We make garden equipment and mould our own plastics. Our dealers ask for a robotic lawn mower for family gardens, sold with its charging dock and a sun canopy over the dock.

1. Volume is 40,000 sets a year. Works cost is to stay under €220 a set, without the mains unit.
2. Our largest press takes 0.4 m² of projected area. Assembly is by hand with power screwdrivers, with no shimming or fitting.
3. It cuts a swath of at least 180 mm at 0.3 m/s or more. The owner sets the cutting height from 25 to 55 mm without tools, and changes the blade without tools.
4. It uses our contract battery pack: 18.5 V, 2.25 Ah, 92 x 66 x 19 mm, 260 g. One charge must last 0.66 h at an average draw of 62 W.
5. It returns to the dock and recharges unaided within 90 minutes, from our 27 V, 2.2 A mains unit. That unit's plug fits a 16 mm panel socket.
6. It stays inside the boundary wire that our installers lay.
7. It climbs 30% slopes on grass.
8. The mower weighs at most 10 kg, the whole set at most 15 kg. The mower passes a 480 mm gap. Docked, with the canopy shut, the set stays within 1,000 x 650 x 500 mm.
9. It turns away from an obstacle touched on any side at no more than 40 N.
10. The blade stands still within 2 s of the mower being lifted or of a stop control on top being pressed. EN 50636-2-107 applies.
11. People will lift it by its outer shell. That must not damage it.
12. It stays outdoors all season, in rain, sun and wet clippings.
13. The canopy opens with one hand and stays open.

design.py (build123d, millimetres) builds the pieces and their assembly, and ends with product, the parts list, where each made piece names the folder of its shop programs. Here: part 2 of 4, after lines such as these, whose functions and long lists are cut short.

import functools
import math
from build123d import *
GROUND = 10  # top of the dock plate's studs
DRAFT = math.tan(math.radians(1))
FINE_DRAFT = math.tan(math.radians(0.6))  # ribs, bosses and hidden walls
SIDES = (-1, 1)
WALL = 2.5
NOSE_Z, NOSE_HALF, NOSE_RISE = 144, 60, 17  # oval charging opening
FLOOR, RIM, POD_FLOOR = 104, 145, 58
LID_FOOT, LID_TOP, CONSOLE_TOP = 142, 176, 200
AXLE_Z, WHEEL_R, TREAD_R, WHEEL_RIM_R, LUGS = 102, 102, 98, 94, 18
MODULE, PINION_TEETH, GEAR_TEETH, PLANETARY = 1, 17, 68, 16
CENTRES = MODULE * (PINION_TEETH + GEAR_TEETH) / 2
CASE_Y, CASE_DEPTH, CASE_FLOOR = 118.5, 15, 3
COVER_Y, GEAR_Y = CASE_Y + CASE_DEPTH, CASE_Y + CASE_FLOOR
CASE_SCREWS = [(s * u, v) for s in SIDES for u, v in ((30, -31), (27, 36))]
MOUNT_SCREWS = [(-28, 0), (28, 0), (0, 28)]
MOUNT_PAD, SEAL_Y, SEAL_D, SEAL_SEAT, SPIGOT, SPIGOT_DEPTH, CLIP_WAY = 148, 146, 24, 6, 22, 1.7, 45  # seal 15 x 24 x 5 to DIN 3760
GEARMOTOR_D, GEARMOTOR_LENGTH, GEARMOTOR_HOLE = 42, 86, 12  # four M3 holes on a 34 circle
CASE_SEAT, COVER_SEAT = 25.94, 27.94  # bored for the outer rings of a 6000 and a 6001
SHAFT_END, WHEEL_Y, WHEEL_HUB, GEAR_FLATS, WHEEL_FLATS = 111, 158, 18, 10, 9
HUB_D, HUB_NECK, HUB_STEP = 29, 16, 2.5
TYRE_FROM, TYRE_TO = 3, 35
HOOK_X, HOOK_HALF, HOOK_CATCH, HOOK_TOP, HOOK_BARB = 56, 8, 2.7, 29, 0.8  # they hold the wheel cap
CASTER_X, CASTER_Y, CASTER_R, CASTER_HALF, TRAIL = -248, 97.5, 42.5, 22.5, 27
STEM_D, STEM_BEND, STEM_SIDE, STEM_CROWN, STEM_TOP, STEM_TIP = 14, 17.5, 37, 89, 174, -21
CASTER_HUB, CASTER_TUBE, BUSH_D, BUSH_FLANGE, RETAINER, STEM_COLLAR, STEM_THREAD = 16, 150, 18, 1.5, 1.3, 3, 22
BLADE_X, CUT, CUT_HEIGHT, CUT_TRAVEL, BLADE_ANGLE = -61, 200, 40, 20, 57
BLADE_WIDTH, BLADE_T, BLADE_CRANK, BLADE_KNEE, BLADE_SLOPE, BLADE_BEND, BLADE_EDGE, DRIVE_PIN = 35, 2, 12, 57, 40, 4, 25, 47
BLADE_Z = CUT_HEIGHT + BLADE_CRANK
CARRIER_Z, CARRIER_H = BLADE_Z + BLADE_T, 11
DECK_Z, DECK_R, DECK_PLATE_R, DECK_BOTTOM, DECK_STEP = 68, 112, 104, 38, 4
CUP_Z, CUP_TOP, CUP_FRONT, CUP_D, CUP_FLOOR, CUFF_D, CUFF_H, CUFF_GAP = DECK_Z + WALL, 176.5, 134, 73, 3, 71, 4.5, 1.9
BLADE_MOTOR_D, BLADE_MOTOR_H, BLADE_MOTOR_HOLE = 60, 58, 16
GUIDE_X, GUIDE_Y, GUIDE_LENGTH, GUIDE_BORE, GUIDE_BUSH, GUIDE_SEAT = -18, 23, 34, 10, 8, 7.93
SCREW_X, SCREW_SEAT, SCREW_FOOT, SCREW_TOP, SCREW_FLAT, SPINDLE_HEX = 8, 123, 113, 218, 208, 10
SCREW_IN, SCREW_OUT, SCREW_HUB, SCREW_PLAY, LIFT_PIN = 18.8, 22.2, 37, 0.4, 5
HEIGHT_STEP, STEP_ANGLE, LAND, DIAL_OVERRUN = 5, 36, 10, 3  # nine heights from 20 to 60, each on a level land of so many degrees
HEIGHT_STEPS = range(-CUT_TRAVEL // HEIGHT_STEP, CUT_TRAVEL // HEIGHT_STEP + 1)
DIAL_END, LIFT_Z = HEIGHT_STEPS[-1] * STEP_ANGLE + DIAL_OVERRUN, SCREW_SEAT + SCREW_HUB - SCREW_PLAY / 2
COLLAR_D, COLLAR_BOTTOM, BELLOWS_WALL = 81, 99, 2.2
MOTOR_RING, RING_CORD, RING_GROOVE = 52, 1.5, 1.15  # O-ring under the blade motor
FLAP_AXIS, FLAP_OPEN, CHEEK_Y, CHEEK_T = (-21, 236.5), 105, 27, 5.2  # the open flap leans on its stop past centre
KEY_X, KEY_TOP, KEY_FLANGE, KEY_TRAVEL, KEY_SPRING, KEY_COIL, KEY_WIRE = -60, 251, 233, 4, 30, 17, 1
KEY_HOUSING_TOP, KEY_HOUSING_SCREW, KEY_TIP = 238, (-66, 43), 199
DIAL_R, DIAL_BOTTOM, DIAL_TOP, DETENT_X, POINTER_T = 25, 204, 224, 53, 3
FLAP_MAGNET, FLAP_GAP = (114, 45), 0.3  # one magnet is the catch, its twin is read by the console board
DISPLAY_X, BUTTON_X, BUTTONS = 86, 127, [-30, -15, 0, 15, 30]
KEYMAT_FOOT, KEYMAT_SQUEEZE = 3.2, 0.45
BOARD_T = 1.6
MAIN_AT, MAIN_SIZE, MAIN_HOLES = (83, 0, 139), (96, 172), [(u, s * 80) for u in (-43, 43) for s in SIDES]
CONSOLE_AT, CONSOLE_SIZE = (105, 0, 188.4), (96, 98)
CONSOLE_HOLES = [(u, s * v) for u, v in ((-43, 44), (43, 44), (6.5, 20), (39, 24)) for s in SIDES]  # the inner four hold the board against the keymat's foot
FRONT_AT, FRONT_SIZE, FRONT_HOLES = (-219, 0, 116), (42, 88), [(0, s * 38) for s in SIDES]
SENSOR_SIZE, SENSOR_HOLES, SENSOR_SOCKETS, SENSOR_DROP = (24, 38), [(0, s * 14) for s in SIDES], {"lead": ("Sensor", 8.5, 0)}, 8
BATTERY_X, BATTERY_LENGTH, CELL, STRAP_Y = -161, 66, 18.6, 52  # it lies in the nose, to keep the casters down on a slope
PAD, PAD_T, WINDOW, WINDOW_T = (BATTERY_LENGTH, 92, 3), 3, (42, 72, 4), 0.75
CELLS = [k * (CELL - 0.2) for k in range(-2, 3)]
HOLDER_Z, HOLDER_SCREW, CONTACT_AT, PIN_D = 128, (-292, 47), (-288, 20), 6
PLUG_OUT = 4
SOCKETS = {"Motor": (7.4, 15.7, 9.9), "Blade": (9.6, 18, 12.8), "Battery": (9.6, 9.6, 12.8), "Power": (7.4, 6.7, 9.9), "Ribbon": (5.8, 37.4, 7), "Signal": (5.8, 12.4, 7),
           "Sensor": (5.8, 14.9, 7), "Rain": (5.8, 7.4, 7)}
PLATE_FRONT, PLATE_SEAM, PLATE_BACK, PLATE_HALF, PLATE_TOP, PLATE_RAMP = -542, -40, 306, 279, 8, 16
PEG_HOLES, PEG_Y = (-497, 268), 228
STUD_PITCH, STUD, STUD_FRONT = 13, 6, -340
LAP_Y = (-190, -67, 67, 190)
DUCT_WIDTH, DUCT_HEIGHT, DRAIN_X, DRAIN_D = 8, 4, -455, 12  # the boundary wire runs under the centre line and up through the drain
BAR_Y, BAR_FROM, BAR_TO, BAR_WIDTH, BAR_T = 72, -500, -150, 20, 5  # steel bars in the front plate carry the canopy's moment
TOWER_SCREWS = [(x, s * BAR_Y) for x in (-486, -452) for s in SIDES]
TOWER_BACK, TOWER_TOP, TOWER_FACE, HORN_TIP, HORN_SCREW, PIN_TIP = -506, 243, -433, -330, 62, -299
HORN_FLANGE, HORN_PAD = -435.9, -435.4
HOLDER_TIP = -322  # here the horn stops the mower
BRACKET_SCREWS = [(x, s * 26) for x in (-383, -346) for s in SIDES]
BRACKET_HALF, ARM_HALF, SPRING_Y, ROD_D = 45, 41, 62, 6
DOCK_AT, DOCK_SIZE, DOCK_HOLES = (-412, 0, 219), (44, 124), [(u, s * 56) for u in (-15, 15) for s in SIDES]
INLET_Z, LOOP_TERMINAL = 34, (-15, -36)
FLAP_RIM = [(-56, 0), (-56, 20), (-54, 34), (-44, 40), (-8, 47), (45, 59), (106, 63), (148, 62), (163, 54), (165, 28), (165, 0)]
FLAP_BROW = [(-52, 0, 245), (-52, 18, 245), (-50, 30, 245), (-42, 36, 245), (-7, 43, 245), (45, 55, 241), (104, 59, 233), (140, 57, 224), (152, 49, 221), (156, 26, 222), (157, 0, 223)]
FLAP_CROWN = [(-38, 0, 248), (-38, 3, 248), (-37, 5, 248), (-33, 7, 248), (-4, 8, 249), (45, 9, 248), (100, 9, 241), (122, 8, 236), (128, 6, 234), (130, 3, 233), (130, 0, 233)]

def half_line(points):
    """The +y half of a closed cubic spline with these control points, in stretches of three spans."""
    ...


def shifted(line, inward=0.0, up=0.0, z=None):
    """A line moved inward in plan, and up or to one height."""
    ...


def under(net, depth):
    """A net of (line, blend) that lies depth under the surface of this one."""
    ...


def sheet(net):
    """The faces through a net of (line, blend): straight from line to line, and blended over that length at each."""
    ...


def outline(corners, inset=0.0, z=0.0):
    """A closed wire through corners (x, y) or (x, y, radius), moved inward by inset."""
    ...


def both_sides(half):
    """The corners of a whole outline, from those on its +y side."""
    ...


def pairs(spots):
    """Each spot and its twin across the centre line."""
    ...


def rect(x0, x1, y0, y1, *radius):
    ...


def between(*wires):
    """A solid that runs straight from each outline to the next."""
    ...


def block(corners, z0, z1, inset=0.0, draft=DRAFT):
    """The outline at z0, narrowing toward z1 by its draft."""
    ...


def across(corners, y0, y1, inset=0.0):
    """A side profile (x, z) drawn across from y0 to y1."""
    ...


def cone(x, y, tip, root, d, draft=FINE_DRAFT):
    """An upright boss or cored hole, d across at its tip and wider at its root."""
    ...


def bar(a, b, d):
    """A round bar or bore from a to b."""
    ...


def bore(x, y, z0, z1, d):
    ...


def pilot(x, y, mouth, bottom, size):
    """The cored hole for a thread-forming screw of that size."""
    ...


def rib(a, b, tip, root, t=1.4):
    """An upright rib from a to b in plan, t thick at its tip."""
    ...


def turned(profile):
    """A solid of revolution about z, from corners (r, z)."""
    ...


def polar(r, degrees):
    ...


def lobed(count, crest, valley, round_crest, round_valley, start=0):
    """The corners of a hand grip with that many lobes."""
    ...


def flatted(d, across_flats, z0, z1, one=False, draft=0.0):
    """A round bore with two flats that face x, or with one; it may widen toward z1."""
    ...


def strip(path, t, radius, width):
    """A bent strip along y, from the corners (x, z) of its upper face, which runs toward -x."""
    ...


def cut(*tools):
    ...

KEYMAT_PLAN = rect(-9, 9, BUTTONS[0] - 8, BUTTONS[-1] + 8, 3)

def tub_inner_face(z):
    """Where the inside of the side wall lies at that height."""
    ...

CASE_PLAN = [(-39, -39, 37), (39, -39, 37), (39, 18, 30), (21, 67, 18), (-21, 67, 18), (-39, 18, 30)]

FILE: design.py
def gear_outline(teeth, first, backlash=0.12):
    """Involute teeth of 20 degrees; the first one points that way."""
    pitch = MODULE * teeth / 2
    base, tip, root = pitch * math.cos(math.radians(20)), pitch + MODULE, pitch - 1.25 * MODULE
    involute = lambda r: math.tan(math.acos(base / r)) - math.acos(base / r)
    half = lambda r: math.degrees((math.pi * MODULE - backlash) / 4 / pitch + involute(pitch) - involute(max(r, base)))
    low, edges = max(base, root), []
    for k in range(teeth):
        at = lambda r, side, tooth=k: polar(r, first + 360 * tooth / teeth + side * half(r))
        flank = [low, (low + tip) / 2, tip]
        edges += [Edge.make_line(at(root, -1), at(low, -1))] if low > root else []
        edges += [Edge.make_three_point_arc(*[at(r, -1) for r in flank]), Edge.make_line(at(tip, -1), at(tip, 1)), Edge.make_three_point_arc(*[at(r, 1) for r in flank[::-1]])]
        edges += [Edge.make_line(at(low, 1), at(root, 1))] if low > root else []
        edges.append(Edge.make_three_point_arc(at(root, 1), polar(root - 0.1, first + 360 * (k + 0.5) / teeth), at(root, -1, k + 1)))
    return Face(Wire(edges))


def make_gear_case():
    with BuildPart() as case:
        add([block(CASE_PLAN, CASE_DEPTH, 0), *[cone(u, v, 0, CASE_DEPTH, 8.2) for u, v in CASE_SCREWS]])
        cut(block(CASE_PLAN, CASE_DEPTH, CASE_FLOOR, WALL))
        add([cone(u, v, CASE_DEPTH, 1, 8.2) & block(CASE_PLAN, CASE_DEPTH, 1, WALL / 2) for u, v in CASE_SCREWS if v > 0])
        add(cone(0, 0, -6.6, 0, 31))
        add([rib(polar(GEAR_TEETH * MODULE / 2 + 1.5, a), polar(37.8, a), CASE_DEPTH - 3, 1, 2) for a in (180, 245, 295, 360)])  # they centre the gear until the shaft is in
        cut(bore(0, 0, CASE_FLOOR - 8, CASE_FLOOR, CASE_SEAT), bore(0, 0, -8, 0, 21), block(rect(-20, 20, -9, 9), -8, CASE_FLOOR - 8, draft=0).rotate(Axis.Z, CLIP_WAY), bore(0, CENTRES, 0, CASE_FLOOR, 25.1),
            *[pilot(u, v, CASE_DEPTH, 2, 3.5) for u, v in CASE_SCREWS])
        with BuildSketch(Plane.XY.offset(CASE_DEPTH)):  # slots that point at the axle centre the cover's collars
            for u, v in CASE_SCREWS:
                with Locations((u, v)):
                    SlotOverall(6.1, 5.7, rotation=math.degrees(math.atan2(v, u)))
        extrude(amount=-1.7, mode=Mode.SUBTRACT)
        with Locations((0, CENTRES, CASE_FLOOR)):
            with GridLocations(2 * GEARMOTOR_HOLE, 2 * GEARMOTOR_HOLE, 2, 2):
                CounterSinkHole(1.7, 3.36, CASE_FLOOR, 90)
    return case.part


def make_gear_cover():
    """Its spigot centres the bearings on the seal's seat in the chassis."""
    reach = lambda v: tub_inner_face(AXLE_Z + v - 4) - COVER_Y
    with BuildPart() as cover:
        add(block(CASE_PLAN, 0, WALL, draft=0))
        add([bore(u, v, 0, WALL, 8.2) for u, v in CASE_SCREWS])
        add([bore(u, v, -1.5, 0, 5.6) for u, v in CASE_SCREWS])  # collars that locate it
        add([cone(0, 0, 10, WALL, 32.6), cone(0, 0, reach(4) + SPIGOT_DEPTH, 10, SPIGOT - 0.3), *[cone(u, v, reach(v), WALL, 8.2) for u, v in MOUNT_SCREWS]])
        add([rib((u * 0.55, v * 0.55), (u * 0.9, v * 0.9), 8, WALL, 1.6) for u, v in MOUNT_SCREWS])
        cut(bore(0, 0, 0, 8, COVER_SEAT), bore(0, 0, 0, 8.5, 23), cone(0, 0, 13, 8, 17), *[bore(u, v, -2, WALL, 3.7) for u, v in CASE_SCREWS], *[pilot(u, v, 11, 0.9, 4.2) for u, v in MOUNT_SCREWS])
    return cover.part


GEAR_FROM, GEAR_FACE, GEAR_HUB, GEAR_WINDOWS = 2, 8, 12, [polar(20, 60 * k) for k in range(6)]


def gear_hub():
    return turned([(0, 0), (8, 0), (8.4, GEAR_FROM), (8.4, GEAR_FROM + GEAR_FACE), (8, GEAR_HUB), (0, GEAR_HUB)])


def gear_lead_in():
    """The chamfer at the mouth of the bore; it starts from a narrow land, so that the punch has no knife edge."""
    return flatted(12.4, GEAR_FLATS + 0.4, GEAR_HUB - 1.2, GEAR_HUB, draft=0.7)


def make_wheel_gear():
    with BuildPart() as gear:
        extrude(Plane.XY.offset(GEAR_FROM) * gear_outline(GEAR_TEETH, 90 + 180 / GEAR_TEETH), GEAR_FACE, dir=(0, 0, 1))
        add(gear_hub())
        cut(flatted(12.1, GEAR_FLATS + 0.1, 0, GEAR_HUB), gear_lead_in(), *[bore(u, v, 0, GEAR_HUB, 15) for u, v in GEAR_WINDOWS])
    return gear.part


def pinion_bore(z0, z1):
    """A slip fit on the gearmotor's D shaft, locked with retaining compound."""
    return flatted(8.05, 7.05, z0, z1, one=True)


def make_pinion():
    with BuildPart() as pinion:
        extrude(gear_outline(PINION_TEETH, -90), 10, dir=(0, 0, 1))
        cut(pinion_bore(0, 10))
    return pinion.part


SEAL_CONE = 2.2  # the seal's lip rides up 20 degrees


def shaft_steps():
    """Along the wheel shaft: the clip's groove, the gear's flats, the collar and the wheel's seat."""
    return GEAR_Y - 8 - SHAFT_END, GEAR_Y - SHAFT_END, COVER_Y - SHAFT_END, COVER_Y + 8 - SHAFT_END, WHEEL_Y - SHAFT_END, WHEEL_Y + WHEEL_HUB - 0.3 - SHAFT_END


def make_wheel_shaft():
    groove, gear, bearing, collar, wheel, end = shaft_steps()
    with BuildPart() as shaft:
        add(turned([(0, 0), (4.4, 0), (5, 0.6), (5, groove - 1.05), (4, groove - 1.05), (4, groove), (5, groove), (5, gear + 0.1), (5.6, gear + 0.1), (6, gear + 0.5), (6, collar),
                    (7.1, collar), (7.5, collar + 0.4), (7.5, wheel - SEAL_CONE), (6.7, wheel), (6, wheel), (6, end - 0.5), (5.5, end), (0, end)]))
        cut(*[block(rect(s * flats / 2, s * 9, -9, 9), z0, z1, draft=0) for s in SIDES for flats, z0, z1 in ((GEAR_FLATS, gear, bearing), (WHEEL_FLATS, wheel, end))])
        cut(turned([(0, end - 18.5), (2.5, end - 17), (2.5, end - 14), (3, end - 14), (3, end), (0, end)]))  # M6
    return shaft.part


def make_gearmotor_case():
    r, head = GEARMOTOR_D / 2, 36
    with BuildPart() as case:
        add(turned([(4.05, 2), (12.5, 2), (12.5, 0), (r - 0.5, 0), (r, -0.5), (r, -head), (r - 0.5, -head - 0.5), (r, -head - 1), (r, 4 - GEARMOTOR_LENGTH), (r - 2, -GEARMOTOR_LENGTH), (0, -GEARMOTOR_LENGTH),
                    (0, 4 - GEARMOTOR_LENGTH), (2.55, 4 - GEARMOTOR_LENGTH), (2.55, -76), (10.5, -76), (10.5, -42), (2.55, -42), (2.55, -33), (15.2, -33), (15.2, -12), (4.05, -12)]))
        with GridLocations(2 * GEARMOTOR_HOLE, 2 * GEARMOTOR_HOLE, 2, 2):
            Hole(1.5, 8)
    return case.part


def make_gearmotor_rotor():
    with BuildPart() as rotor:
        add(turned([(0, -81.9), (2.5, -81.9), (2.5, -75), (10, -75), (10, -43), (2.5, -43), (2.5, -32.9), (4, -32.9), (4, -24), (0, -24)]))
    return rotor.part


def make_gearmotor_output():
    with BuildPart() as output:
        add(turned([(4.1, -32.9), (15, -32.9), (15, -12.1), (4, -12.1), (4, 13.6), (3.6, 14), (0, 14), (0, -23.9), (4.1, -23.9)]))
        cut(block(rect(3, 5, -5, 5), CASE_FLOOR + 1, 14, draft=0))
    return output.part


def inner_ring(bore_d):
    with BuildPart() as ring:
        add(turned([(bore_d / 2 + 0.3, 0), (bore_d / 2 + 2.55, 0), (bore_d / 2 + 2.55, 8), (bore_d / 2 + 0.3, 8), (bore_d / 2, 7.7), (bore_d / 2, 0.3)]))
    return ring.part


def outer_ring(bore_d, outside):
    r, seal = outside / 2, bore_d / 2 + 2.6
    with BuildPart() as ring:
        add(turned([(seal, 0.3), (r - 2.2, 0.3), (r - 2.2, 0), (r - 0.3, 0), (r, 0.3), (r, 7.7), (r - 0.3, 8), (r - 2.2, 8), (r - 2.2, 7.7), (seal, 7.7)]))
    return ring.part


def make_shaft_seal():
    with BuildPart() as seal:
        add(turned([(10.8, 5), (SEAL_D / 2 + 0.1, 5), (SEAL_D / 2 + 0.1, 0.6), (SEAL_D / 2 - 0.2, 0), (8, 0), (8, 2), (7.45, 3.5), (8.4, 4.2), (9.2, 1.2), (10.8, 1.2)]))  # the lip faces the weather
    return seal.part


HUB_LOBES = lobed(12, 12.5, 9.6, 1.2, 1.2)


def hub_bore(z0, z1):
    return flatted(12.05, WHEEL_FLATS + 0.05, z0, z1)


def make_wheel_hub():
    """It takes the shaft's flats and the clamp of the screw; the wheel is moulded round its lobes."""
    with BuildPart() as hub:
        add([block(HUB_LOBES, HUB_STEP, WHEEL_HUB - HUB_STEP, draft=0), hub_neck()])
        cut(hub_bore(0, WHEEL_HUB))
    return hub.part


def hub_neck():
    r = HUB_NECK / 2
    return turned([(0, 0), (r, 0), (r + 0.5, HUB_STEP), (r + 0.5, WHEEL_HUB - HUB_STEP), (r, WHEEL_HUB), (0, WHEEL_HUB)])


def make_wheel():
    mid, r, hub = (TYRE_FROM + TYRE_TO) / 2, WHEEL_RIM_R, HUB_D / 2
    with BuildPart() as wheel:
        add(turned([(0, 0.5), (hub - 0.3, 0.5), (hub, 2.1), (30, 2.6), (75.3, 3), (75.8, 32), (90.7, 32), (91.2, TYRE_FROM), (r - 0.3, TYRE_FROM), (r, mid - 2), (r + 1, mid - 1.5), (r + 1, mid + 1.5), (r, mid + 2), (r - 0.3, TYRE_TO),
                    (72.9, TYRE_TO), (72.5, 6), (30, 5.6), (hub, 5.1), (hub - 0.3, WHEEL_HUB - 0.5), (0, WHEEL_HUB - 0.5)]))
        add([rib(polar(hub - 1, 45 * k + 22.5), polar(73.5, 45 * k + 22.5), 15, 4, 1.6) for k in range(8)])
        add([rib(polar(75, 30 * k), polar(91.8, 30 * k), 10, 33, 1.4) for k in range(12)])
        cut(block(HUB_LOBES, HUB_STEP, WHEEL_HUB - HUB_STEP, draft=0), hub_neck(),
            *[block(rect(s * (HOOK_X - 3.2), s * (HOOK_X + 0.1), -HOOK_HALF - 0.3, HOOK_HALF + 0.3), 2, 7, draft=-FINE_DRAFT) for s in SIDES])
    return wheel.part


def make_tyre():
    mid, r = (TYRE_FROM + TYRE_TO) / 2, WHEEL_RIM_R
    with BuildPart() as lug:
        add(block([(TREAD_R - 2, -4.5), (WHEEL_R, -2), (WHEEL_R, 2), (TREAD_R - 2, 4.5)], 0, TYRE_TO - mid))
    with BuildPart() as tyre:
        add(turned([(r - 0.3, TYRE_FROM), (TREAD_R - 0.4, TYRE_FROM), (TREAD_R, mid), (TREAD_R - 0.4, TYRE_TO), (r - 0.3, TYRE_TO), (r, mid + 2), (r + 1, mid + 1.5), (r + 1, mid - 1.5), (r, mid - 2)]))
        add([Location((0, 0, mid), (180 * (k % 2), 0, 180 * k / LUGS - 90)) * lug.part for k in range(2 * LUGS)])
    return tyre.part


EMBLEM = [(-38, -53), (-22, 4, 30), (4, 21, 30), (66, -3), (61, -25), (8, -16, 34), (-12, -65)]


def cap_body(inset):
    """The wheel cap as a solid, inset under its face."""
    with BuildPart() as body:
        add(turned([(0, 20), (72.2 - inset * 0.76, 20), (72.4 - inset, 35 - inset / 2), (72.2 - inset * 1.05, 38 - inset * 1.2), (70.5 - inset * 0.4, 38 - inset * 1.2), (60 + inset / 2, 31.5 - inset), (30, 32.6 - inset, 300), (0, 32.8 - inset)]))
        add(block(EMBLEM, 30.5 - inset, 35.8 - inset, inset * 0.7, 0.6))
    return body.part


def make_wheel_cap():
    tip, root = HOOK_CATCH - 4, 35
    lean = (root - tip) * FINE_DRAFT
    with BuildPart() as hook:
        add(across([(HOOK_X - 1.7, tip), (HOOK_X - 0.5, tip), (HOOK_X + HOOK_BARB, HOOK_CATCH - 0.6), (HOOK_X + HOOK_BARB, HOOK_CATCH), (HOOK_X, HOOK_CATCH),
                    (HOOK_X, HOOK_TOP), (HOOK_X + 1, HOOK_TOP), (HOOK_X + 1.1, root), (HOOK_X - 1.7 - lean, root)], -20, 20))
        add(block(rect(0, 80, -HOOK_HALF, HOOK_HALF), tip, root, draft=-FINE_DRAFT), mode=Mode.INTERSECT)
    with BuildPart() as hooks:
        add([hook.part, hook.part.rotate(Axis.Z, 180)])
        cut(bore(0, 0, HOOK_TOP, 40, 160) - cap_body(1))
    with BuildPart() as cap:
        add(cap_body(0))
        add(turned([(71, 35), (74.5, 35), (74.4, 37), (73.4, 38), (71, 38)]))
        cut(cap_body(2), bore(0, 0, 19, HOOK_TOP + 0.2, 160))
        add(hooks.part)
    return cap.part


# ---- Casters

def stem_path():
    """The corners of the stem's centre line, with the swivel axis at the origin."""
    return [(0, 0, STEM_TOP), (0, 0, STEM_CROWN), (0, STEM_SIDE, STEM_CROWN), (TRAIL, STEM_SIDE, CASTER_R), (TRAIL, STEM_TIP, CASTER_R)]


def make_caster_stem():
    with BuildPart() as stem:
        with BuildLine() as path:
            FilletPolyline(*stem_path(), radius=STEM_BEND)
        with BuildSketch(Plane.XY.offset(STEM_TOP)):
            Circle(STEM_D / 2)
        sweep(path=path.line)
    return stem.part


SHELL_PINS, SHELL_PIN = [polar(30, 30), polar(30, 210)], 2.5  # they locate the other half


def make_caster_shell():
    r, h = CASTER_R, CASTER_HALF
    with BuildPart() as room:
        add(turned([(STEM_D / 2 + 2.5, 0), (STEM_D / 2 + 2.7, CASTER_HUB - WALL), (15.8, CASTER_HUB - WALL, 6.5), (23.8, h - WALL, 1.5), (r - 5, h - WALL, 6.5), (r - 2.8, 8.7, 47.5), (r - WALL, 0)]))
        cut(*[rib(polar(6, 60 * k + 30), polar(r, 60 * k + 30), 1, h, 1.2) for k in range(6)], *[cone(x, y, 0, h, 3.4) for x, y in SHELL_PINS], *[cone(-x, y, 0, h, 5.4) for x, y in SHELL_PINS])
    with BuildPart() as shell:
        add(turned([(r, 0), (r - 0.3, 9, 50), (r - 3, h, 9), (23, h, 4), (15, CASTER_HUB, 4), (STEM_D / 2 + 0.15, CASTER_HUB), (STEM_D / 2 + 0.32, 0)]))
        cut(room.part, *[cone(-x, y, h - WALL, 0, 2.3) for x, y in SHELL_PINS])
        add([cone(x, y, -SHELL_PIN, 0, 2.55) for x, y in SHELL_PINS])
    return shell.part


def make_caster_bush():
    inside, r = STEM_D / 2 + 0.08, BUSH_D / 2
    with BuildPart() as bush:
        add(turned([(inside, -BUSH_FLANGE), (r + 2.2, -BUSH_FLANGE), (r + 2.2, 0), (r + 0.03, 0), (r - 0.05, 7.4), (r - 0.4, 8), (inside + 0.1, 8)]))
    return bush.part


# ---- Mowing unit. Each piece has the blade's axis at its origin, but the height screw and its spindle have their own.

DECK_PLAN = both_sides([(-138, 26, 4), (-122, 38, 6), (-122, 55.5, 3), (-107, 55.5, 4), (-107, DECK_R, 3), (DECK_R, DECK_R, DECK_R - 1)])  # its step clears two chassis screws
FINGERS = pairs([(-134, 17), (-120, 48.5), (-101, 86)])  # the comb that keeps feet and stones from the blade
MOTOR_HOLES = [(u * BLADE_MOTOR_HOLE, v * BLADE_MOTOR_HOLE) for u in SIDES for v in SIDES]
CUP_SCREWS = [(s * 19, 0) for s in SIDES]  # they keep the motor in its cup when the deck is off
DECK_DRAINS = [polar(46, 90 * k + 45) for k in range(4)]


def finger(x, y, inset=0.0):
    return block(rect(x, x + 26, y - 6.5, y + 6.5, 3), DECK_Z + DECK_STEP + WALL + bool(inset), DECK_BOTTOM + 4 + inset, inset)


def deck_skirt(inset=0.0):
    """All that the deck's skirt stands round."""
    open_front = both_sides([(-150, DECK_R), (DECK_R, DECK_R, DECK_R - 1)])
    return block(open_front, DECK_Z + DECK_STEP, DECK_BOTTOM - bool(inset), inset, -FINE_DRAFT if inset else FINE_DRAFT)


def make_deck():
    field, ring = DECK_Z + DECK_STEP, CUFF_D / 2 + CUFF_GAP
    with BuildPart() as deck:
        add(deck_skirt() - deck_skirt(3.4))
        cut(across([(-160, field + 1), (-160, 30), (-96, 30), (-107, field + 1)], -120, 120))
        add(block(DECK_PLAN, field, field + WALL, draft=0))
        add(turned([(0, DECK_Z), (DECK_PLATE_R - 1.5, DECK_Z), (DECK_PLATE_R, field + 1), (0, field + 1)]))
        add([finger(x, y) for x, y in FINGERS])
        cut(turned([(0, CUP_Z), (DECK_PLATE_R - 3.5, CUP_Z), (DECK_PLATE_R - 2, field + 3), (0, field + 3)]), *[finger(x, y, 2.2) for x, y in FINGERS])
        add([rib(polar(50, 30 * k + 15), polar(DECK_PLATE_R - 1.5, 30 * k + 15), field + 2, CUP_Z - 0.5, 1.5) for k in range(12)])
        # As the deck is screwed on, this ring squeezes the bellows' cuff onto the cup by a fifth
        add(turned([(ring + r, CUP_Z + z) for r, z in ((0, -0.5), (1.8, -0.5), (1.7, 3.2), (0.7, 3.2), (0.05, 2))]))
        cut(bore(0, 0, DECK_Z, CUP_Z, 25.2), *[bore(u, v, DECK_Z, CUP_Z, 4.5) for u, v in MOTOR_HOLES + DECK_DRAINS])
    return deck.part


def cup_notch():
    """The front of the cup is cut down, so that its rim stays under the leads."""
    return block(rect(-45, 18, -45, 45), CUP_FRONT, CUP_TOP, draft=-DRAFT)


def lift_pin_hole():
    """x of its mouth and its bottom, from the blade's axis."""
    return GUIDE_X - BLADE_X + 1.5, CUP_D / 2 - 4


def motor_cup_body():
    guide, plate, foot = GUIDE_X - BLADE_X, CUP_TOP - 3, CUP_TOP - GUIDE_LENGTH
    with BuildPart() as cup:
        add([cone(0, 0, CUP_Z + CUFF_H, CUP_TOP, CUP_D), cone(0, 0, CUP_Z, CUP_Z + CUFF_H, CUFF_D)])  # the bellows' cuff lies between this step and the deck
        add(block(rect(20, guide, -GUIDE_Y - 1, GUIDE_Y + 1), plate, CUP_TOP, draft=0))
        add([cone(guide, s * GUIDE_Y, foot, CUP_TOP, GUIDE_BORE + 4.6) for s in SIDES])
        add([rib((guide, -GUIDE_Y), (guide, GUIDE_Y), foot + 1, CUP_TOP, 2.6), *[rib((26, s * GUIDE_Y), (guide, s * GUIDE_Y), foot + 1, CUP_TOP, 2.2) for s in SIDES]])
        cut(cone(0, 0, CUP_Z + CUP_FLOOR, CUP_TOP, CUP_D - 6), bore(0, 0, CUP_Z, CUP_Z + CUP_FLOOR, 25.2), *[bore(u, v, CUP_Z, CUP_Z + CUP_FLOOR, 4.5) for u, v in MOTOR_HOLES],
            *[bore(guide, s * GUIDE_Y, foot, CUP_TOP, GUIDE_BORE) for s in SIDES], cup_notch())
        cut(turned(rect(MOTOR_RING / 2 - 0.1, MOTOR_RING / 2 + 2, CUP_Z + CUP_FLOOR - RING_GROOVE, CUP_Z + CUP_FLOOR)))
        with Locations([Plane((u, v, CUP_Z), z_dir=(0, 0, -1)) for u, v in CUP_SCREWS]):
            CounterSinkHole(2.25, 4.5, CUP_FLOOR, 90)
    return cup.part


def make_motor_cup():
    with BuildPart() as cup:
        add(motor_cup_body())
        cut(bar(*[(x, 0, LIFT_Z) for x in lift_pin_hole()], LIFT_PIN - 0.1))
    return cup.part


def make_blade_stator():
    r, z = BLADE_MOTOR_D / 2, CUP_Z + CUP_FLOOR
    top = z + BLADE_MOTOR_H
    with BuildPart() as stator:
        add(turned([(6.05, DECK_Z), (12.5, DECK_Z), (12.5, z), (r - 1, z), (r, z + 1), (r, top - 6), (r - 3, top - 3), (13, top - 3), (12, top), (0, top), (0, top - 2), (4.05, top - 2), (4.05, top - 10),
                    (15.5, top - 10), (15.5, z + 10), (6.05, z + 10)]))
        cut(*[bore(u, v, z, z + 9, 4) for u, v in MOTOR_HOLES + CUP_SCREWS])
    return stator.part


def make_blade_rotor():
    z, collar = CUP_Z + CUP_FLOOR, CARRIER_Z + CARRIER_H
    top = z + BLADE_MOTOR_H
    with BuildPart() as rotor:
        add(turned([(0, CUT_HEIGHT + 1), (4.3, CUT_HEIGHT + 1), (5, CUT_HEIGHT + 1.7), (5, CARRIER_Z + 1), (6, CARRIER_Z + 1), (6, collar), (9, collar), (9, DECK_Z - 0.5), (6, DECK_Z - 0.5),
                    (6, z + 10.1), (15, z + 10.1), (15, top - 11), (4, top - 11), (4, top - 2.1), (0, top - 2.1)]))
        cut(*[block(rect(s * 5, s * 7, -7, 7), CARRIER_Z, CARRIER_Z + CARRIER_H, draft=0) for s in SIDES])
    return rotor.part


def bellows_line(out):
    """The folds, out from the inside face. The cuffs are thicker: the deck clamps the lower one to the cup, and a tie the upper one to the collar."""
    cup, collar, low, folds = CUFF_D / 2 - 0.3 + out * 1.1, COLLAR_D / 2 + out * 1.1, CUP_Z + CUFF_H - 0.5, 2
    rise = (COLLAR_BOTTOM - 0.5 - low) / (2 * folds)
    return [(cup, CUP_Z), (cup, low), *[((52 if k % 2 else 39) + out, low + rise * k) for k in range(1, 2 * folds)], (collar, COLLAR_BOTTOM - 0.5), (collar, FLOOR)]


def make_bellows():
    with BuildPart() as bellows:
        add(turned([*bellows_line(0), *bellows_line(BELLOWS_WALL)[::-1]]))
    return bellows.part


def make_bellows_tie():
    r = bellows_line(BELLOWS_WALL)[-1][0] - 0.2
    with BuildPart() as tie:
        add([turned(rect(r, r + 1.1, 0, 3.6)), block(rect(-r - 5, -r - 0.5, -2.5, 2.5), 0, 4.4, draft=0)])
    return tie.part


def screw_track():
    """The corners (degrees, z) of the track on which the lift pin rides: level lands, and ramps between them."""
    middle, r = SCREW_HUB - (LIFT_PIN + SCREW_PLAY) / 2, (SCREW_IN + SCREW_OUT) / 2
    slope = math.atan2(HEIGHT_STEP, r * math.radians(STEP_ANGLE - LAND))
    lag = math.degrees(LIFT_PIN / 2 * math.tan(slope / 2) / r)  # the track's corners lie beside those of the pin's path
    lands = [(k * STEP_ANGLE + s * LAND / 2 + lag, middle + k * HEIGHT_STEP) for k in HEIGHT_STEPS for s in SIDES]
    return [(-170, lands[0][1]), *lands[1:-1], (165, lands[-1][1])]


def make_height_screw():
    """Half of a steep one-turn screw. Its twin lies upside down on it, and the lift pin runs in the groove between the two."""
    track = screw_track()
    top = track[-1][1]
    lean = top * FINE_DRAFT
    radial = lambda a, z, crown=top + 1: Wire.make_polygon([(*polar(r, a), h) for r, h in ((12, z), (30, z), (30, crown), (12, crown))])
    with BuildPart() as screw:
        add(turned([(SCREW_IN, 0), (SCREW_OUT, 0), (SCREW_OUT - lean, top), (SCREW_IN + lean, top)]))
        cut(*[Solid.make_loft([radial(*a), radial(*b)], ruled=True) for a, b in zip(track, track[1:])])
        cut(block([polar(12, track[-1][0]), polar(30, track[-1][0]), polar(30, track[0][0]), polar(12, track[0][0])], track[0][1], top + 1, draft=-FINE_DRAFT))
        add([bore(0, 0, 0, WALL, SCREW_IN + SCREW_OUT), cone(0, 0, SCREW_HUB, 0, 16)])
        cut(block([polar((SPINDLE_HEX + 0.1) / math.sqrt(3), 60 * k) for k in range(6)], 0, SCREW_HUB, draft=-FINE_DRAFT))
    return screw.part


def make_height_spindle():
    shoulder = SCREW_SEAT + 2 * SCREW_HUB
    with BuildPart() as spindle:
        with BuildSketch(Plane.XY.offset(SCREW_SEAT)):
            RegularPolygon(SPINDLE_HEX / 2, 6, major_radius=False)
        extrude(amount=shoulder - SCREW_SEAT)
        add(turned([(0, SCREW_FOOT), (3.5, SCREW_FOOT), (4, SCREW_FOOT + 0.5), (4, SCREW_TOP - 0.5), (3.5, SCREW_TOP), (0, SCREW_TOP)]))
        cut(block(rect(3, 5, -5, 5), SCREW_FLAT, SCREW_TOP, draft=0), turned([(0, SCREW_TOP - 13), (1.65, SCREW_TOP - 12), (1.65, SCREW_TOP - 10), (2, SCREW_TOP - 10), (2, SCREW_TOP), (0, SCREW_TOP)]))  # M4
    return spindle.part


NUT_LOBES, CATCH_IN, CATCH_OUT = 8, 39, 47


def sector(r0, r1, a0, a1, z0, z1):
    return Solid.revolve(Plane.XZ * Face(outline(rect(r0, r1, z0, z1))), a1 - a0, Axis.Z).rotate(Axis.Z, a0)

def make_blade_carrier():
    """The blade lies along x. Two curved springs reach into the hand nut's rim, and speed presses their teeth into its notches."""
    z, plate = CARRIER_Z, CARRIER_Z + 3
    tooth = [polar(27.9, 105.5), polar(29.4, 105.9), polar(31.2, 110.8), polar(31.2, 114.2), polar(29.4, 119.1), polar(27.9, 119.5)]
    with BuildPart() as catch:
        add([sector(CATCH_IN, CATCH_OUT, 15, 121, z, plate), block([tooth[0], polar(40, 105), polar(40, 120), tooth[-1]], z, plate, draft=0)])
        add(block(tooth, z, z - 7, draft=FINE_DRAFT))
    with BuildPart() as carrier:
        add(block(rect(-55, 55, -18, 18, 8), z, plate, draft=0))
        add([sector(0, 33, a - 52, a + 92, z, plate) for a in (0, 180)])  # the gaps let the catches spring inward
        add([catch.part, catch.part.rotate(Axis.Z, 180)])
        add([cone(0, 0, z + CARRIER_H, plate, 18), *[rib((s * 8, v), (s * 52, v * 2), plate + 3.5, plate, 2) for s in SIDES for v in (-4, 4)]])
        add([cone(s * DRIVE_PIN, 0, z - 3.5, z, 7.8) for s in SIDES])
        cut(flatted(12.05, 10.05, z, z + CARRIER_H, draft=FINE_DRAFT), *[cone(s * DRIVE_PIN, 0, z - 1, plate, 3.4) for s in SIDES])
    return carrier.part


def blade_profile():
    """The corners of the blade's upper face."""
    foot = BLADE_KNEE + BLADE_CRANK / math.tan(math.radians(BLADE_SLOPE))
    tip = math.sqrt((CUT / 2) ** 2 - (BLADE_WIDTH / 2) ** 2)
    half = [(tip, CUT_HEIGHT + BLADE_T), (foot, CUT_HEIGHT + BLADE_T), (BLADE_KNEE, CARRIER_Z)]
    return half + [(-x, z) for x, z in half[::-1]]


def make_blade():
    edge, bevel = BLADE_WIDTH / 2, (BLADE_T + 0.5) / math.tan(math.radians(BLADE_EDGE))
    start = blade_profile()[1][0] + 3
    with BuildPart() as blade:
        add(strip(blade_profile(), BLADE_T, BLADE_BEND, BLADE_WIDTH))
        cut(bore(0, 0, 0, 60, 10.3), *[bore(s * DRIVE_PIN, 0, 0, 60, 8.1) for s in SIDES])
        for s in SIDES:
            wedge = Plane.YZ * Face(outline([(s * edge, CUT_HEIGHT), (s * (edge - bevel), CUT_HEIGHT + BLADE_T + 0.5), (s * edge, CUT_HEIGHT + BLADE_T + 0.5)]))
            cut(*[Solid.extrude(Pos(t * start, 0, 0) * wedge, (t * 40, 0, 0)) for t in SIDES])
    return blade.part


def make_hand_nut():
    """Its hub clamps the blade, and its rim stands round the carrier's catches."""
    grip = lobed(NUT_LOBES, 35, 31, 6, 10, 180 / NUT_LOBES)
    with BuildPart() as nut:
        add(block(grip, BLADE_Z - 0.5, CUT_HEIGHT + 1))
        cut(block(grip, CUT_HEIGHT + 1 + WALL, BLADE_Z, 2.4, -DRAFT))
        add(cone(0, 0, BLADE_Z, CUT_HEIGHT + 1, 23))
        cut(*[bore(*polar(20.5, 360 * k / NUT_LOBES), CUT_HEIGHT, CUT_HEIGHT + WALL + 1.5, 9) for k in range(NUT_LOBES)])  # clippings leave here
        with BuildSketch(Plane.XY.offset(CUT_HEIGHT)):
            RegularPolygon(7.97, 6, major_radius=False)
        extrude(amount=BLADE_CRANK - WALL, mode=Mode.SUBTRACT)
        cut(bore(0, 0, CUT_HEIGHT, BLADE_Z, 10.6))
    return nut.part


# ---- Console: flap, stop key, height dial, display and keys

def flap_net(depth):
    net = under([(shifted(FLAP_RIM, z=CONSOLE_TOP), 0), (FLAP_BROW, 8), (FLAP_CROWN, 0)], depth)
    return [(shifted(FLAP_RIM, depth, z=CONSOLE_TOP), 0), *net[1:]]


def domed(net):
    """The faces of a net, and the strip that shuts it along the centre line."""
    ridge = half_line(net[-1][0])
    return [*sheet(net), *Shell.make_loft([ridge, ridge.mirror(Plane.XZ)], ruled=True).faces()]


def dome_shell(outer, inner):
    return Solid(Shell([*domed(outer), *domed(inner), *sheet([outer[0], inner[0]])])).fix()


def dome_room(net, z):
    """The solid under a dome, down to z."""
    foot = half_line(shifted(net[0][0], z=z))
    return Solid(Shell([*domed([(shifted(net[0][0], z=z), 0), *net]), Face(Wire([*foot.edges(), *foot.mirror(Plane.XZ).edges()]))])).fix()


FLAP_MOUTH = [(-70, 260), (-30.5, 260), (-29.5, 231), (-10, 195), (-70, 195)]


def make_flap():
    (x, z), tip, lug = FLAP_AXIS, CONSOLE_TOP + FLAP_GAP, CHEEK_Y + CHEEK_T / 2 + 1.8
    with BuildPart() as bosses:
        add([cone(u, v, tip, 250, 9) for u, v in pairs([FLAP_MAGNET])])
        add([rib((x - 10, s * lug), (x + 8, s * lug), z - 4, 250, 2.6) for s in SIDES])  # lugs beside the hinge's cheeks
        add(rib((x - 8.5, -lug), (x - 8.5, lug), z + 6.5, 250, 4))  # this lip stops the open flap against the cheeks
        cut(*[bore(u, v, tip, tip + 3, 6.1) for u, v in pairs([FLAP_MAGNET])], *[cone(u, v, 250, tip + 3, 4.2) for u, v in pairs([FLAP_MAGNET])])
        add(dome_room(flap_net(WALL / 2), CONSOLE_TOP - 1), mode=Mode.INTERSECT)
    with BuildPart() as flap:
        add([dome_shell(flap_net(0), flap_net(WALL)), bosses.part])
        cut(across(FLAP_MOUTH, -60, 60), bar((x, -60, z), (x, 60, z), 3.2))
    return flap.part


KEY_PLAN = both_sides([(-78, 15, 8), (-44, 23, 5)])
KEY_HOUSING_PLAN = both_sides([(-98, 13, 10), (-70, 29, 30), (-36, 33, 3)])


def make_key_housing():
    (x, z), (u, v) = FLAP_AXIS, KEY_HOUSING_SCREW
    cheek = [(-38, CONSOLE_TOP), (-38, 221), (x - 4, 224), (x - 3.7, z + 4, 3.8), (x + 4.1, z + 4, 3.8), (x + 6, CONSOLE_TOP)]
    with BuildPart() as housing:
        add(block(KEY_HOUSING_PLAN, CONSOLE_TOP, KEY_HOUSING_TOP))
        add([across(cheek, y - CHEEK_T, y + CHEEK_T) & rib((-40, y), (-10, y), z + 5, CONSOLE_TOP, CHEEK_T) for y in (-CHEEK_Y, CHEEK_Y)])
        add(block(rect(u - 5, u + 5, -v - 4.5, v + 4.5, 4), CONSOLE_TOP, CONSOLE_TOP + WALL, draft=0))
        cut(block(KEY_HOUSING_PLAN, CONSOLE_TOP, KEY_HOUSING_TOP - WALL, 2.2), block(KEY_PLAN, KEY_HOUSING_TOP - 3, KEY_HOUSING_TOP, -0.3, 0),
            bar((x, -40, z), (x, 40, z), 2.94), *[bore(u, s * v, CONSOLE_TOP, CONSOLE_TOP + 3, 3.3) for s in SIDES])
    return housing.part


def key_body(inset, bottom):
    return between(*[outline(KEY_PLAN, inset + step, z) for step, z in ((0, bottom), (0.35, KEY_TOP - 2.5 - 0.6 * inset), (2.5 - 0.4 * inset, KEY_TOP - inset))])


def make_stop_key():
    with BuildPart() as key:
        add([key_body(0, KEY_FLANGE), block(KEY_PLAN, KEY_FLANGE, KEY_HOUSING_TOP - WALL, -1.6, 0)])
        cut(key_body(2.2, KEY_FLANGE - 1))
        add([rib((KEY_X - 5, s * 17.9), (KEY_X + 7, s * 20.7), CONSOLE_TOP + KEY_TRAVEL, KEY_FLANGE + 0.5, 1.5) for s in SIDES])  # legs that stop it on the lid
        add([cone(KEY_X, 0, KEY_TIP, KEY_TOP - 1, 9), *[rib((KEY_X + u, v), (KEY_X + 2.4 * u, 2.4 * v), CONSOLE_TOP + KEY_SPRING, KEY_TOP - 1.5) for u, v in ((4, 0), (-4, 0), (0, 4), (0, -4))]])
        cut(bore(KEY_X, 0, KEY_TIP, KEY_TIP + 3, 6.1), cone(KEY_X, 0, KEY_TOP - 2.2, KEY_TIP + 3, 4.4))
    return key.part


DIAL_GRIP, DIAL_PARTING = lobed(12, DIAL_R + 0.8, DIAL_R - 3, 4, 4), DIAL_BOTTOM + 0.8
POINTER = both_sides([(-DIAL_R - 5, 0.3), (-DIAL_R - 3, POINTER_T / 2), (2 - DIAL_R, POINTER_T / 2)])


def make_height_dial():
    with BuildPart() as dial:
        add([block(DIAL_GRIP, DIAL_BOTTOM, DIAL_TOP), bore(0, 0, DIAL_BOTTOM, DIAL_BOTTOM + 2, 2 * DIAL_R + 3)])
        cut(block(DIAL_GRIP, DIAL_BOTTOM, DIAL_TOP - 2.2, 2.2))
        add([cone(0, 0, SCREW_FLAT, DIAL_TOP - 1, 13), *[block(POINTER, DIAL_PARTING, z, draft=FINE_DRAFT) for z in (CONSOLE_TOP + 0.6, DIAL_BOTTOM + 3)]])
        cut(flatted(8.05, 7.05, SCREW_TOP, SCREW_FLAT, True, FINE_DRAFT), bore(0, 0, SCREW_TOP, DIAL_TOP, 4.4), cone(0, 0, SCREW_TOP + WALL, DIAL_TOP, 8.8))
        cut(*[across([(-5.5, 0), (5.5, 0), (4.2, 1), (-4.2, 1)], 19, 30).moved(Location((0, 0, DIAL_BOTTOM - 0.3), (0, 0, k * STEP_ANGLE - 90))) for k in HEIGHT_STEPS])  # notches for the detent
    return dial.part


DETENT_T, DETENT_WIDTH = 0.3, 8
DETENT_PATH = [(4.5, DETENT_T), (-5, DETENT_T), (-21, 4.8), (-24, 2.6)]


def make_detent_spring():
    with BuildPart() as spring:
        add(strip(DETENT_PATH, DETENT_T, 6 * DETENT_T, DETENT_WIDTH))
        cut(bore(0, 0, -1, 1, 3.2))
    return spring.part


def make_keymat():
    top, board = CONSOLE_TOP - WALL, CONSOLE_AT[2] + BOARD_T
    with BuildPart() as mat:
        add([block(KEYMAT_PLAN, board, top), block(KEYMAT_PLAN, board, board + KEYMAT_FOOT, -2.2)])
        cut(block(KEYMAT_PLAN, board, top - 1.2, 1.5))
        add([turned([(0, top), (5, top), (4.9, top + 4.5, 1.2), (0, top + 4.5)]).moved(Pos(0, y)) for y in BUTTONS])
        add([cone(0, y, board + 2.8, top, 3.4) for y in BUTTONS])
    return mat.part


def make_display_window():
    with BuildPart() as window:
        with BuildSketch():
            RectangleRounded(*WINDOW)
        extrude(amount=WINDOW_T)
    return window.part


def make_display():
    with BuildPart() as display:
        with BuildSketch():
            Rectangle(40, 66)
        extrude(amount=6)
    return display.part


# ---- Battery, charging contacts and boards

def make_battery():
    with BuildPart() as pack:
        with BuildSketch():
            with Locations([(0, y) for y in CELLS]):
                Circle(CELL / 2)
            Rectangle(12, 4 * CELL)
        extrude(amount=BATTERY_LENGTH / 2, both=True)
    return pack.part


def make_battery_pad():
    with BuildPart() as pad:
        with BuildSketch():
            RectangleRounded(*PAD)
        extrude(amount=PAD_T)
    return pad.part


def make_battery_strap():
    with BuildPart() as strap:
        add(block(both_sides([(-12, STRAP_Y - 14, 10), (-5, STRAP_Y + 5.5, 4), (5, STRAP_Y + 5.5, 4), (12, STRAP_Y - 14, 10)]), 0, WALL, draft=0))
        add([rib((x, 5.5 - STRAP_Y), (x, STRAP_Y - 5.5), 6.5, WALL - 0.5, 1.6) for x in (-5, 5)])
        cut(*[bore(0, s * STRAP_Y, 0, WALL, 4.6) for s in SIDES])
    return strap.part


CONTACT_T, CONTACT_WIDTH, CONTACT_SEAT = 0.3, 18, HOLDER_Z + WALL
CONTACT_PATH = [(7, CONTACT_T), (-33, CONTACT_T), (-33, 5), (-18, 10.3), (-13, 8.5)]  # folded back, so that the pin strokes it toward its free end


def make_charging_contact():
    with BuildPart() as contact:
        add(strip(CONTACT_PATH, CONTACT_T, 6 * CONTACT_T, CONTACT_WIDTH))
        cut(bore(0, 0, -1, 1, 3.8), bore(2, 6, -1, 1, 2.2))
    return contact.part


def make_contact_holder():
    x, y = HOLDER_SCREW
    wedge = both_sides([(HOLDER_TIP, 3.4, 1), (HOLDER_TIP + 11, 10, 6), (-280, 10, 3)])
    with BuildPart() as holder:
        add(block(rect(x - 5, -280, -y - 5, y + 5, 3), HOLDER_Z, CONTACT_SEAT, draft=0))
        add(block(wedge, HOLDER_Z, 166, -(NOSE_Z - 6 - HOLDER_Z) * DRAFT))  # the wedge parts the two poles, steers the pins onto their contacts and meets the horn
        cut(block(wedge, HOLDER_Z, 163.8, 2.2))
        add([cone(u, v, HOLDER_Z - 10, HOLDER_Z, 7) for u, v in pairs([CONTACT_AT])])
        add([bore(u + 2, v + 6, CONTACT_SEAT, CONTACT_SEAT + 1.5, 2) for u, v in pairs([CONTACT_AT])])
        cut(*[pilot(u, v, CONTACT_SEAT, HOLDER_Z - 10, 3.5) for u, v in pairs([CONTACT_AT])], *[bore(u, v, 100, CONTACT_SEAT, 3.9) for u, v in pairs([HOLDER_SCREW])])
    return holder.part


def board(size, holes, d):
    with BuildPart() as plate:
        with BuildSketch():
            RectangleRounded(*size, 2)
            with Locations(holes):
                Circle(d / 2, mode=Mode.SUBTRACT)
        extrude(amount=BOARD_T)
    return plate.part


def make_main_board():
    return board(MAIN_SIZE, MAIN_HOLES, 3.8)


def make_console_board():
    return board(CONSOLE_SIZE, CONSOLE_HOLES, 3.2)


def make_front_board():
    return board(FRONT_SIZE, FRONT_HOLES, 3.8)


def make_sensor_board():
    return board(SENSOR_SIZE, SENSOR_HOLES, 3.2)


def make_dock_board():
    return board(DOCK_SIZE, DOCK_HOLES, 3.8)


def socket(kind):
    wide, long, high = SOCKETS[kind]
    with BuildPart() as body:
        add(block(rect(-wide / 2, wide / 2, -long / 2, long / 2), 0, high, draft=0))
        cut(block(plug_plan(kind), 2, high, 0.02, 0))
    return body.part


def plug_plan(kind):
    """Keyed by one corner."""
    u, v = SOCKETS[kind][0] / 2 - 0.8, SOCKETS[kind][1] / 2 - 0.8
    return [(-u, -v), (u - 1, -v), (u, 1 - v), (u, v), (-u, v)]


def plug(kind):
    wide, long, high = SOCKETS[kind]
    with BuildPart() as body:
        add(block(plug_plan(kind), 2, high, draft=0))
        add(block(rect(0.3 - wide / 2, wide / 2 - 0.3, 0.3 - long / 2, long / 2 - 0.3), high, high + PLUG_OUT, draft=0))
    return body.part


def make_loop_terminal():
    with BuildPart() as terminal:
        add(across([(-4.9, 0), (4.9, 0), (4.9, 9), (2.6, 13.8), (-2.6, 13.8), (-4.9, 9)], -5.1, 5.1))
        cut(*[hole for y in (-2.54, 2.54) for hole in (bar((-5, y, 4), (2, y, 4), 3), bore(0, y, 11, 14, 3.6))])
    return terminal.part


# ---- Dock

PLATE_PLAN = rect(PLATE_FRONT, PLATE_BACK, -PLATE_HALF, PLATE_HALF, 20)
PEGS = [(x, s * PEG_Y) for x in PEG_HOLES for s in SIDES]


def plate_body(inset, x0, x1):
    """The part of the plate between x0 and x1 as a solid, inset under its face."""
    ramp = between(*[outline(PLATE_PLAN, inset + step, z) for step, z in ((0, -bool(inset)), (0.1, 3 - inset * 0.8), (PLATE_RAMP - inset * 0.8, PLATE_TOP - inset))])
    return ramp & block(rect(x0, x1, -300, 300), -1, PLATE_TOP + 1, inset)


def plate_span(front):
    return (PLATE_FRONT - 20, PLATE_SEAM - 0.1) if front else (PLATE_SEAM + 0.1, PLATE_BACK + 20)


def bar_plan(side):
    return rect(BAR_FROM, BAR_TO, side * BAR_Y - BAR_WIDTH / 2, side * BAR_Y + BAR_WIDTH / 2)


def duct(grow=0.0):
    return block(rect(PLATE_FRONT - 5, PLATE_BACK + 5, -DUCT_WIDTH / 2 - grow, DUCT_WIDTH / 2 + grow), 0, DUCT_HEIGHT + grow, draft=0.1)


def plate(front):
    x0, x1 = plate_span(front)
    pegs = [p for p in PEGS if x0 < p[0] < x1]
    with BuildPart() as room:
        add(plate_body(WALL, x0, x1))
        cut(*[rib((x, -290), (x, 290), 0, PLATE_TOP, 1.5) for x in range(PLATE_SEAM - 56 * 7, PLATE_BACK - 30, 56) if x0 + 20 < x < x1 - 20],
            *[rib((x0, y), (x1, y), 0, PLATE_TOP, 1.5) for y in (-160, -100, -35, 35, 100, 160)], *[cone(x, y, 0, PLATE_TOP, 26) for x, y in pegs])
        if front:
            cut(*[block(bar_plan(s), 0, PLATE_TOP, -1.7, -FINE_DRAFT) for s in SIDES])
    with BuildPart() as half:
        add(plate_body(0, x0, x1))
        cut(room.part)
        add([turned([(10, PLATE_TOP - 1), (23, PLATE_TOP - 1), (23, PLATE_TOP), (20, PLATE_TOP + 2), (14, PLATE_TOP + 2), (10, PLATE_TOP)]).moved(Pos(x, y)) for x, y in pegs])
        end, inward = (PLATE_FRONT, 1) if front else (PLATE_BACK, -1)
        add(block(rect(end + inward * 0.2, end + inward * (PLATE_RAMP - 2), -DUCT_WIDTH / 2 - WALL, DUCT_WIDTH / 2 + WALL), 0, DUCT_HEIGHT + WALL, draft=0.1))  # the duct's mouth
        cut(*[cone(x, y, 0, PLATE_TOP + 3, 21.4) for x, y in pegs], duct())
        if front:
            cut(bore(DRAIN_X, 0, 0, PLATE_TOP, DRAIN_D))
            add([cone(PLATE_SEAM - 17, y, WALL, PLATE_TOP - 1, 14) for y in LAP_Y])
            cut(*[block(rect(PLATE_SEAM - 30, PLATE_SEAM, y - 20.4, y + 20.4), -1, WALL, draft=0) for y in LAP_Y], *[bore(PLATE_SEAM - 17, y, 0, PLATE_TOP, 10.6) for y in LAP_Y])
            cut(*[block(bar_plan(s), 0, BAR_T, -0.5) for s in SIDES], *[bore(x, y, 0, PLATE_TOP, 4.6) for x, y in TOWER_SCREWS])
        else:
            add([block(rect(PLATE_SEAM - 27, PLATE_SEAM + 1, y - 20, y + 20), 0, WALL, draft=0) for y in LAP_Y])
            add([bore(PLATE_SEAM - 17, y, WALL, PLATE_TOP, 10) for y in LAP_Y])
            cut(*[cone(PLATE_SEAM - 17, y, PLATE_TOP - 2, 0, 5.6) for y in LAP_Y])
    return half.part


def stud_spots(front):
    x0, x1 = (STUD_FRONT, PLATE_SEAM) if front else (PLATE_SEAM, PLATE_BACK - PLATE_RAMP)
    clear = [*[(x, y, 28) for x, y in PEGS], *[(PLATE_SEAM - 17, y, 10) for y in LAP_Y]]
    spots = [(STUD_PITCH * i, STUD_PITCH * (j + 0.5)) for i in range(-40, 40) for j in range(-20, 20)]
    return [(x, y) for x, y in spots if x0 + STUD / 2 + 0.6 < x < x1 - STUD / 2 - 0.6 and all(math.hypot(x - u, y - v) > r for u, v, r in clear)]


def stud():
    return block(rect(-STUD / 2, STUD / 2, -STUD / 2, STUD / 2), PLATE_TOP, GROUND, draft=0.5)


def studded(part, spots):
    """The plate's deck with a stud at each spot."""
    base, *sides = stud().faces().sort_by(Axis.Z)
    deck = part.faces().filter_by(Plane.XY).filter_by_position(Axis.Z, PLATE_TOP - 0.01, PLATE_TOP + 0.01).sort_by(SortBy.AREA)[-1]
    field = Face(deck.outer_wire(), [*deck.inner_wires(), *[Pos(x, y) * base.outer_wire() for x, y in spots]])
    with BuildPart() as plate:
        add(Solid(Shell([field, *[face for face in part.faces() if face != deck], *[Pos(x, y) * face for x, y in spots for face in sides]])), clean=False)
    return plate.part


def make_front_plate():
    return studded(plate(True), stud_spots(True))


def make_rear_plate():
    return studded(plate(False), stud_spots(False))


def make_plate_bar():
    with BuildPart() as flat:
        add(block(bar_plan(0), 0, BAR_T, draft=0))
        with Locations([Plane((x, 0, 0), z_dir=(0, 0, -1)) for x, y in TOWER_SCREWS if y > 0]):
            CounterSinkHole(2.25, 4.7, BAR_T, 90)
    return flat.part


TOWER_ROWS = [(PLATE_TOP, -438, 95.5), (172, -432, 97.5), (184, -421, 97.7), (195, -401, 97.9), (217, -337, 98.2), (226, -336.7, 98.3)]  # height, front and half width
TOWER_EDGE = [(-530, 51), (-488, 60), (-470, 172), (-450, 200), (-414, 218), (-344, 225), (-320, 225), (-320, 260), (-530, 260)]  # the cover hides what lies above


def tower_body(inset):
    """The tower as a solid, inset under its face."""
    levels, wires = (inset, 0.4 * inset, 0.6 * inset, 0.95 * inset, 0.9 * inset, 2 * inset), []
    for (z, front, half), up, back in zip(TOWER_ROWS, levels, (1, 1, 0.75, 0.45, 1, 1)):
        wires.append(outline(both_sides([(TOWER_BACK - (z - PLATE_TOP) * DRAFT, half, 17), (front + inset * (1 - back), half, 12)]), inset, z + up))
    return between(*wires)


def horn_section(x, inset=0.0):
    grow = (HORN_TIP - x) / (HORN_TIP - TOWER_FACE)
    return Wire([Edge.make_ellipse(43 + 7 * grow - inset, 10.5 + 3 * grow - inset, Plane((x, 0, NOSE_Z + GROUND), x_dir=(0, 1, 0), z_dir=(1, 0, 0)))])


def horn_body(x0, x1, inset=0.0):
    return Solid.make_loft([horn_section(x0, inset), horn_section(x1, inset)], ruled=True)


def horn_hole(x0, x1):
    """The opening in the tower's face through which the horn passes."""
    return Solid.make_loft([Pos(x - HORN_FLANGE, 0) * horn_section(HORN_FLANGE, -0.3 - (x - HORN_FLANGE) * DRAFT) for x in (x0, x1)], ruled=True)


def tower_bosses():
    """x, y, top and screw size of the bosses in the tower's head."""
    return [*[(x, y, TOWER_TOP - WALL, 4.2) for x, y in BRACKET_SCREWS], *[(DOCK_AT[0] + u, v, DOCK_AT[2], 3.5) for u, v in DOCK_HOLES]]


def outlet_sleeve(s, inset=0.0):
    """The oval sleeve on the tower that snaps into the cover's outlet, and takes a wire from the side."""
    (x, z), (w, h) = COVER_SLOT, OUTLET
    return Plane((x, 0, z), x_dir=(1, 0, 0), z_dir=(0, s, 0)) * block(rect(-w / 2, w / 2, -h / 2, h / 2, h / 2 - 0.1), *((106, 92) if inset else (95, SLEEVE_TIP)), inset + 0.2)


def make_tower():
    z = NOSE_Z + GROUND
    with BuildPart() as room:
        add(tower_body(WALL))
        cut(*[cone(x, y, PLATE_TOP + 13, 0, 8.4) for x, y in TOWER_SCREWS], *[rib((x, y), (x, y * 1.4), PLATE_TOP + 12, 0, 1.8) for x, y in TOWER_SCREWS])
    with BuildPart() as bosses:
        add([cone(x, y, top, 175, 2 * size) for x, y, top, size in tower_bosses()])
        add([rib((TOWER_FACE + 3, y), (x, y), DOCK_AT[2] - 3, 171, 1.6) for x, y in BRACKET_SCREWS[2:]])
        cut(*[pilot(x, y, top, top - 8 * size, size) for x, y, top, size in tower_bosses()])
        cut(bore(0, 0, 170, 226, 1000) - tower_body(WALL / 2))
    with BuildPart() as tower:
        add(tower_body(0))
        cut(room.part, across(TOWER_EDGE, -110, 110))
        add([bosses.part, *[outlet_sleeve(s) for s in SIDES]])
        add(rib((-338, -BRACKET_HALF), (-338, BRACKET_HALF), TOWER_TOP - WALL, 222, 2))  # it bears the front of the hinge bracket
        cut(bore(DRAIN_X, 0, PLATE_TOP, PLATE_TOP + WALL, DRAIN_D), *[outlet_sleeve(s, 1.4) for s in SIDES])
        add([bar((TOWER_FACE - 0.5, s * HORN_SCREW, z), (TOWER_FACE + 1.5, s * HORN_SCREW, z), 9) for s in SIDES])
        cut(*[pilot(x, y, PLATE_TOP, PLATE_TOP + 14, 4.2) for x, y in TOWER_SCREWS], horn_hole(-440, -428), *[bar((-440, s * HORN_SCREW, z), (-428, s * HORN_SCREW, z), 3.9) for s in SIDES],
            bar((-515, 0, INLET_Z), (-500, 0, INLET_Z), 16), *[cone(DOCK_AT[0] + u, v, 189, 172, 3.6) for u, v in DOCK_HOLES if u < 0])
    return tower.part


def horn_nose(inset=0.0):
    """The buffer between the pins, against which the mower stops."""
    z = NOSE_Z + GROUND
    return Plane.YZ * block(rect(-11, 11, z - 6, z + 6, 3), HOLDER_TIP - inset * 1.2, HORN_TIP - 1 - inset * 1.2, inset, -DRAFT)


def make_charging_horn():
    z = NOSE_Z + GROUND
    with BuildPart() as horn:
        add(horn_body(HORN_FLANGE, HORN_TIP))
        with BuildSketch(Plane.YZ.offset(HORN_FLANGE)):
            with Locations((0, z)):
                RectangleRounded(2 * HORN_SCREW + 14, 34, 8)
        extrude(amount=-WALL)
        add([Plane((HORN_PAD, s * HORN_SCREW, z), z_dir=(-1, 0, 0)) * cone(0, 0, 11, 0, 7) for s in SIDES])
        add(horn_nose())
        cut(horn_body(HORN_FLANGE - 4, HORN_TIP - 3, WALL), horn_nose(WALL), *[Plane((HORN_PAD, s * HORN_SCREW, z), z_dir=(-1, 0, 0)) * pilot(0, 0, 0, 11, 3.5) for s in SIDES],
            *[bar((HORN_TIP - 4, s * CONTACT_AT[1], z), (HORN_TIP, s * CONTACT_AT[1], z), 5.2) for s in SIDES])
    return horn.part


PIN_COLLAR, PIN_STUD = 2, 10


def pin_profile():
    r, length = PIN_D / 2, PIN_TIP - HORN_TIP
    return [(0, -PIN_STUD), (2.1, -PIN_STUD), (2.5, 0.4 - PIN_STUD), (2.5, 0), (4.5, 0), (4.5, PIN_COLLAR), (r, PIN_COLLAR), (r, length - 2), (r - 1.2, length), (0, length)]


def make_charging_pin():
    with BuildPart() as pin:
        add(turned(pin_profile()))  # M5 stud
    return pin.part


COVER_EDGE = [(-530, 51), (-445, 62), (-434, 165, 40), (-403, 198, 60), (-334, 222), (-335, 260), (-270, 260), (-270, 20), (-530, 20)]
COVER_SLOT, OUTLET, SLEEVE_TIP = (-469, 71), (16, 9), 104.4
CAP_AT, CAP_PEG = -432, 30
CAP_HOLES = [(-CAP_PEG, 6.3), (0, 8), (CAP_PEG, 6.3)]  # the lamp shines through the middle one
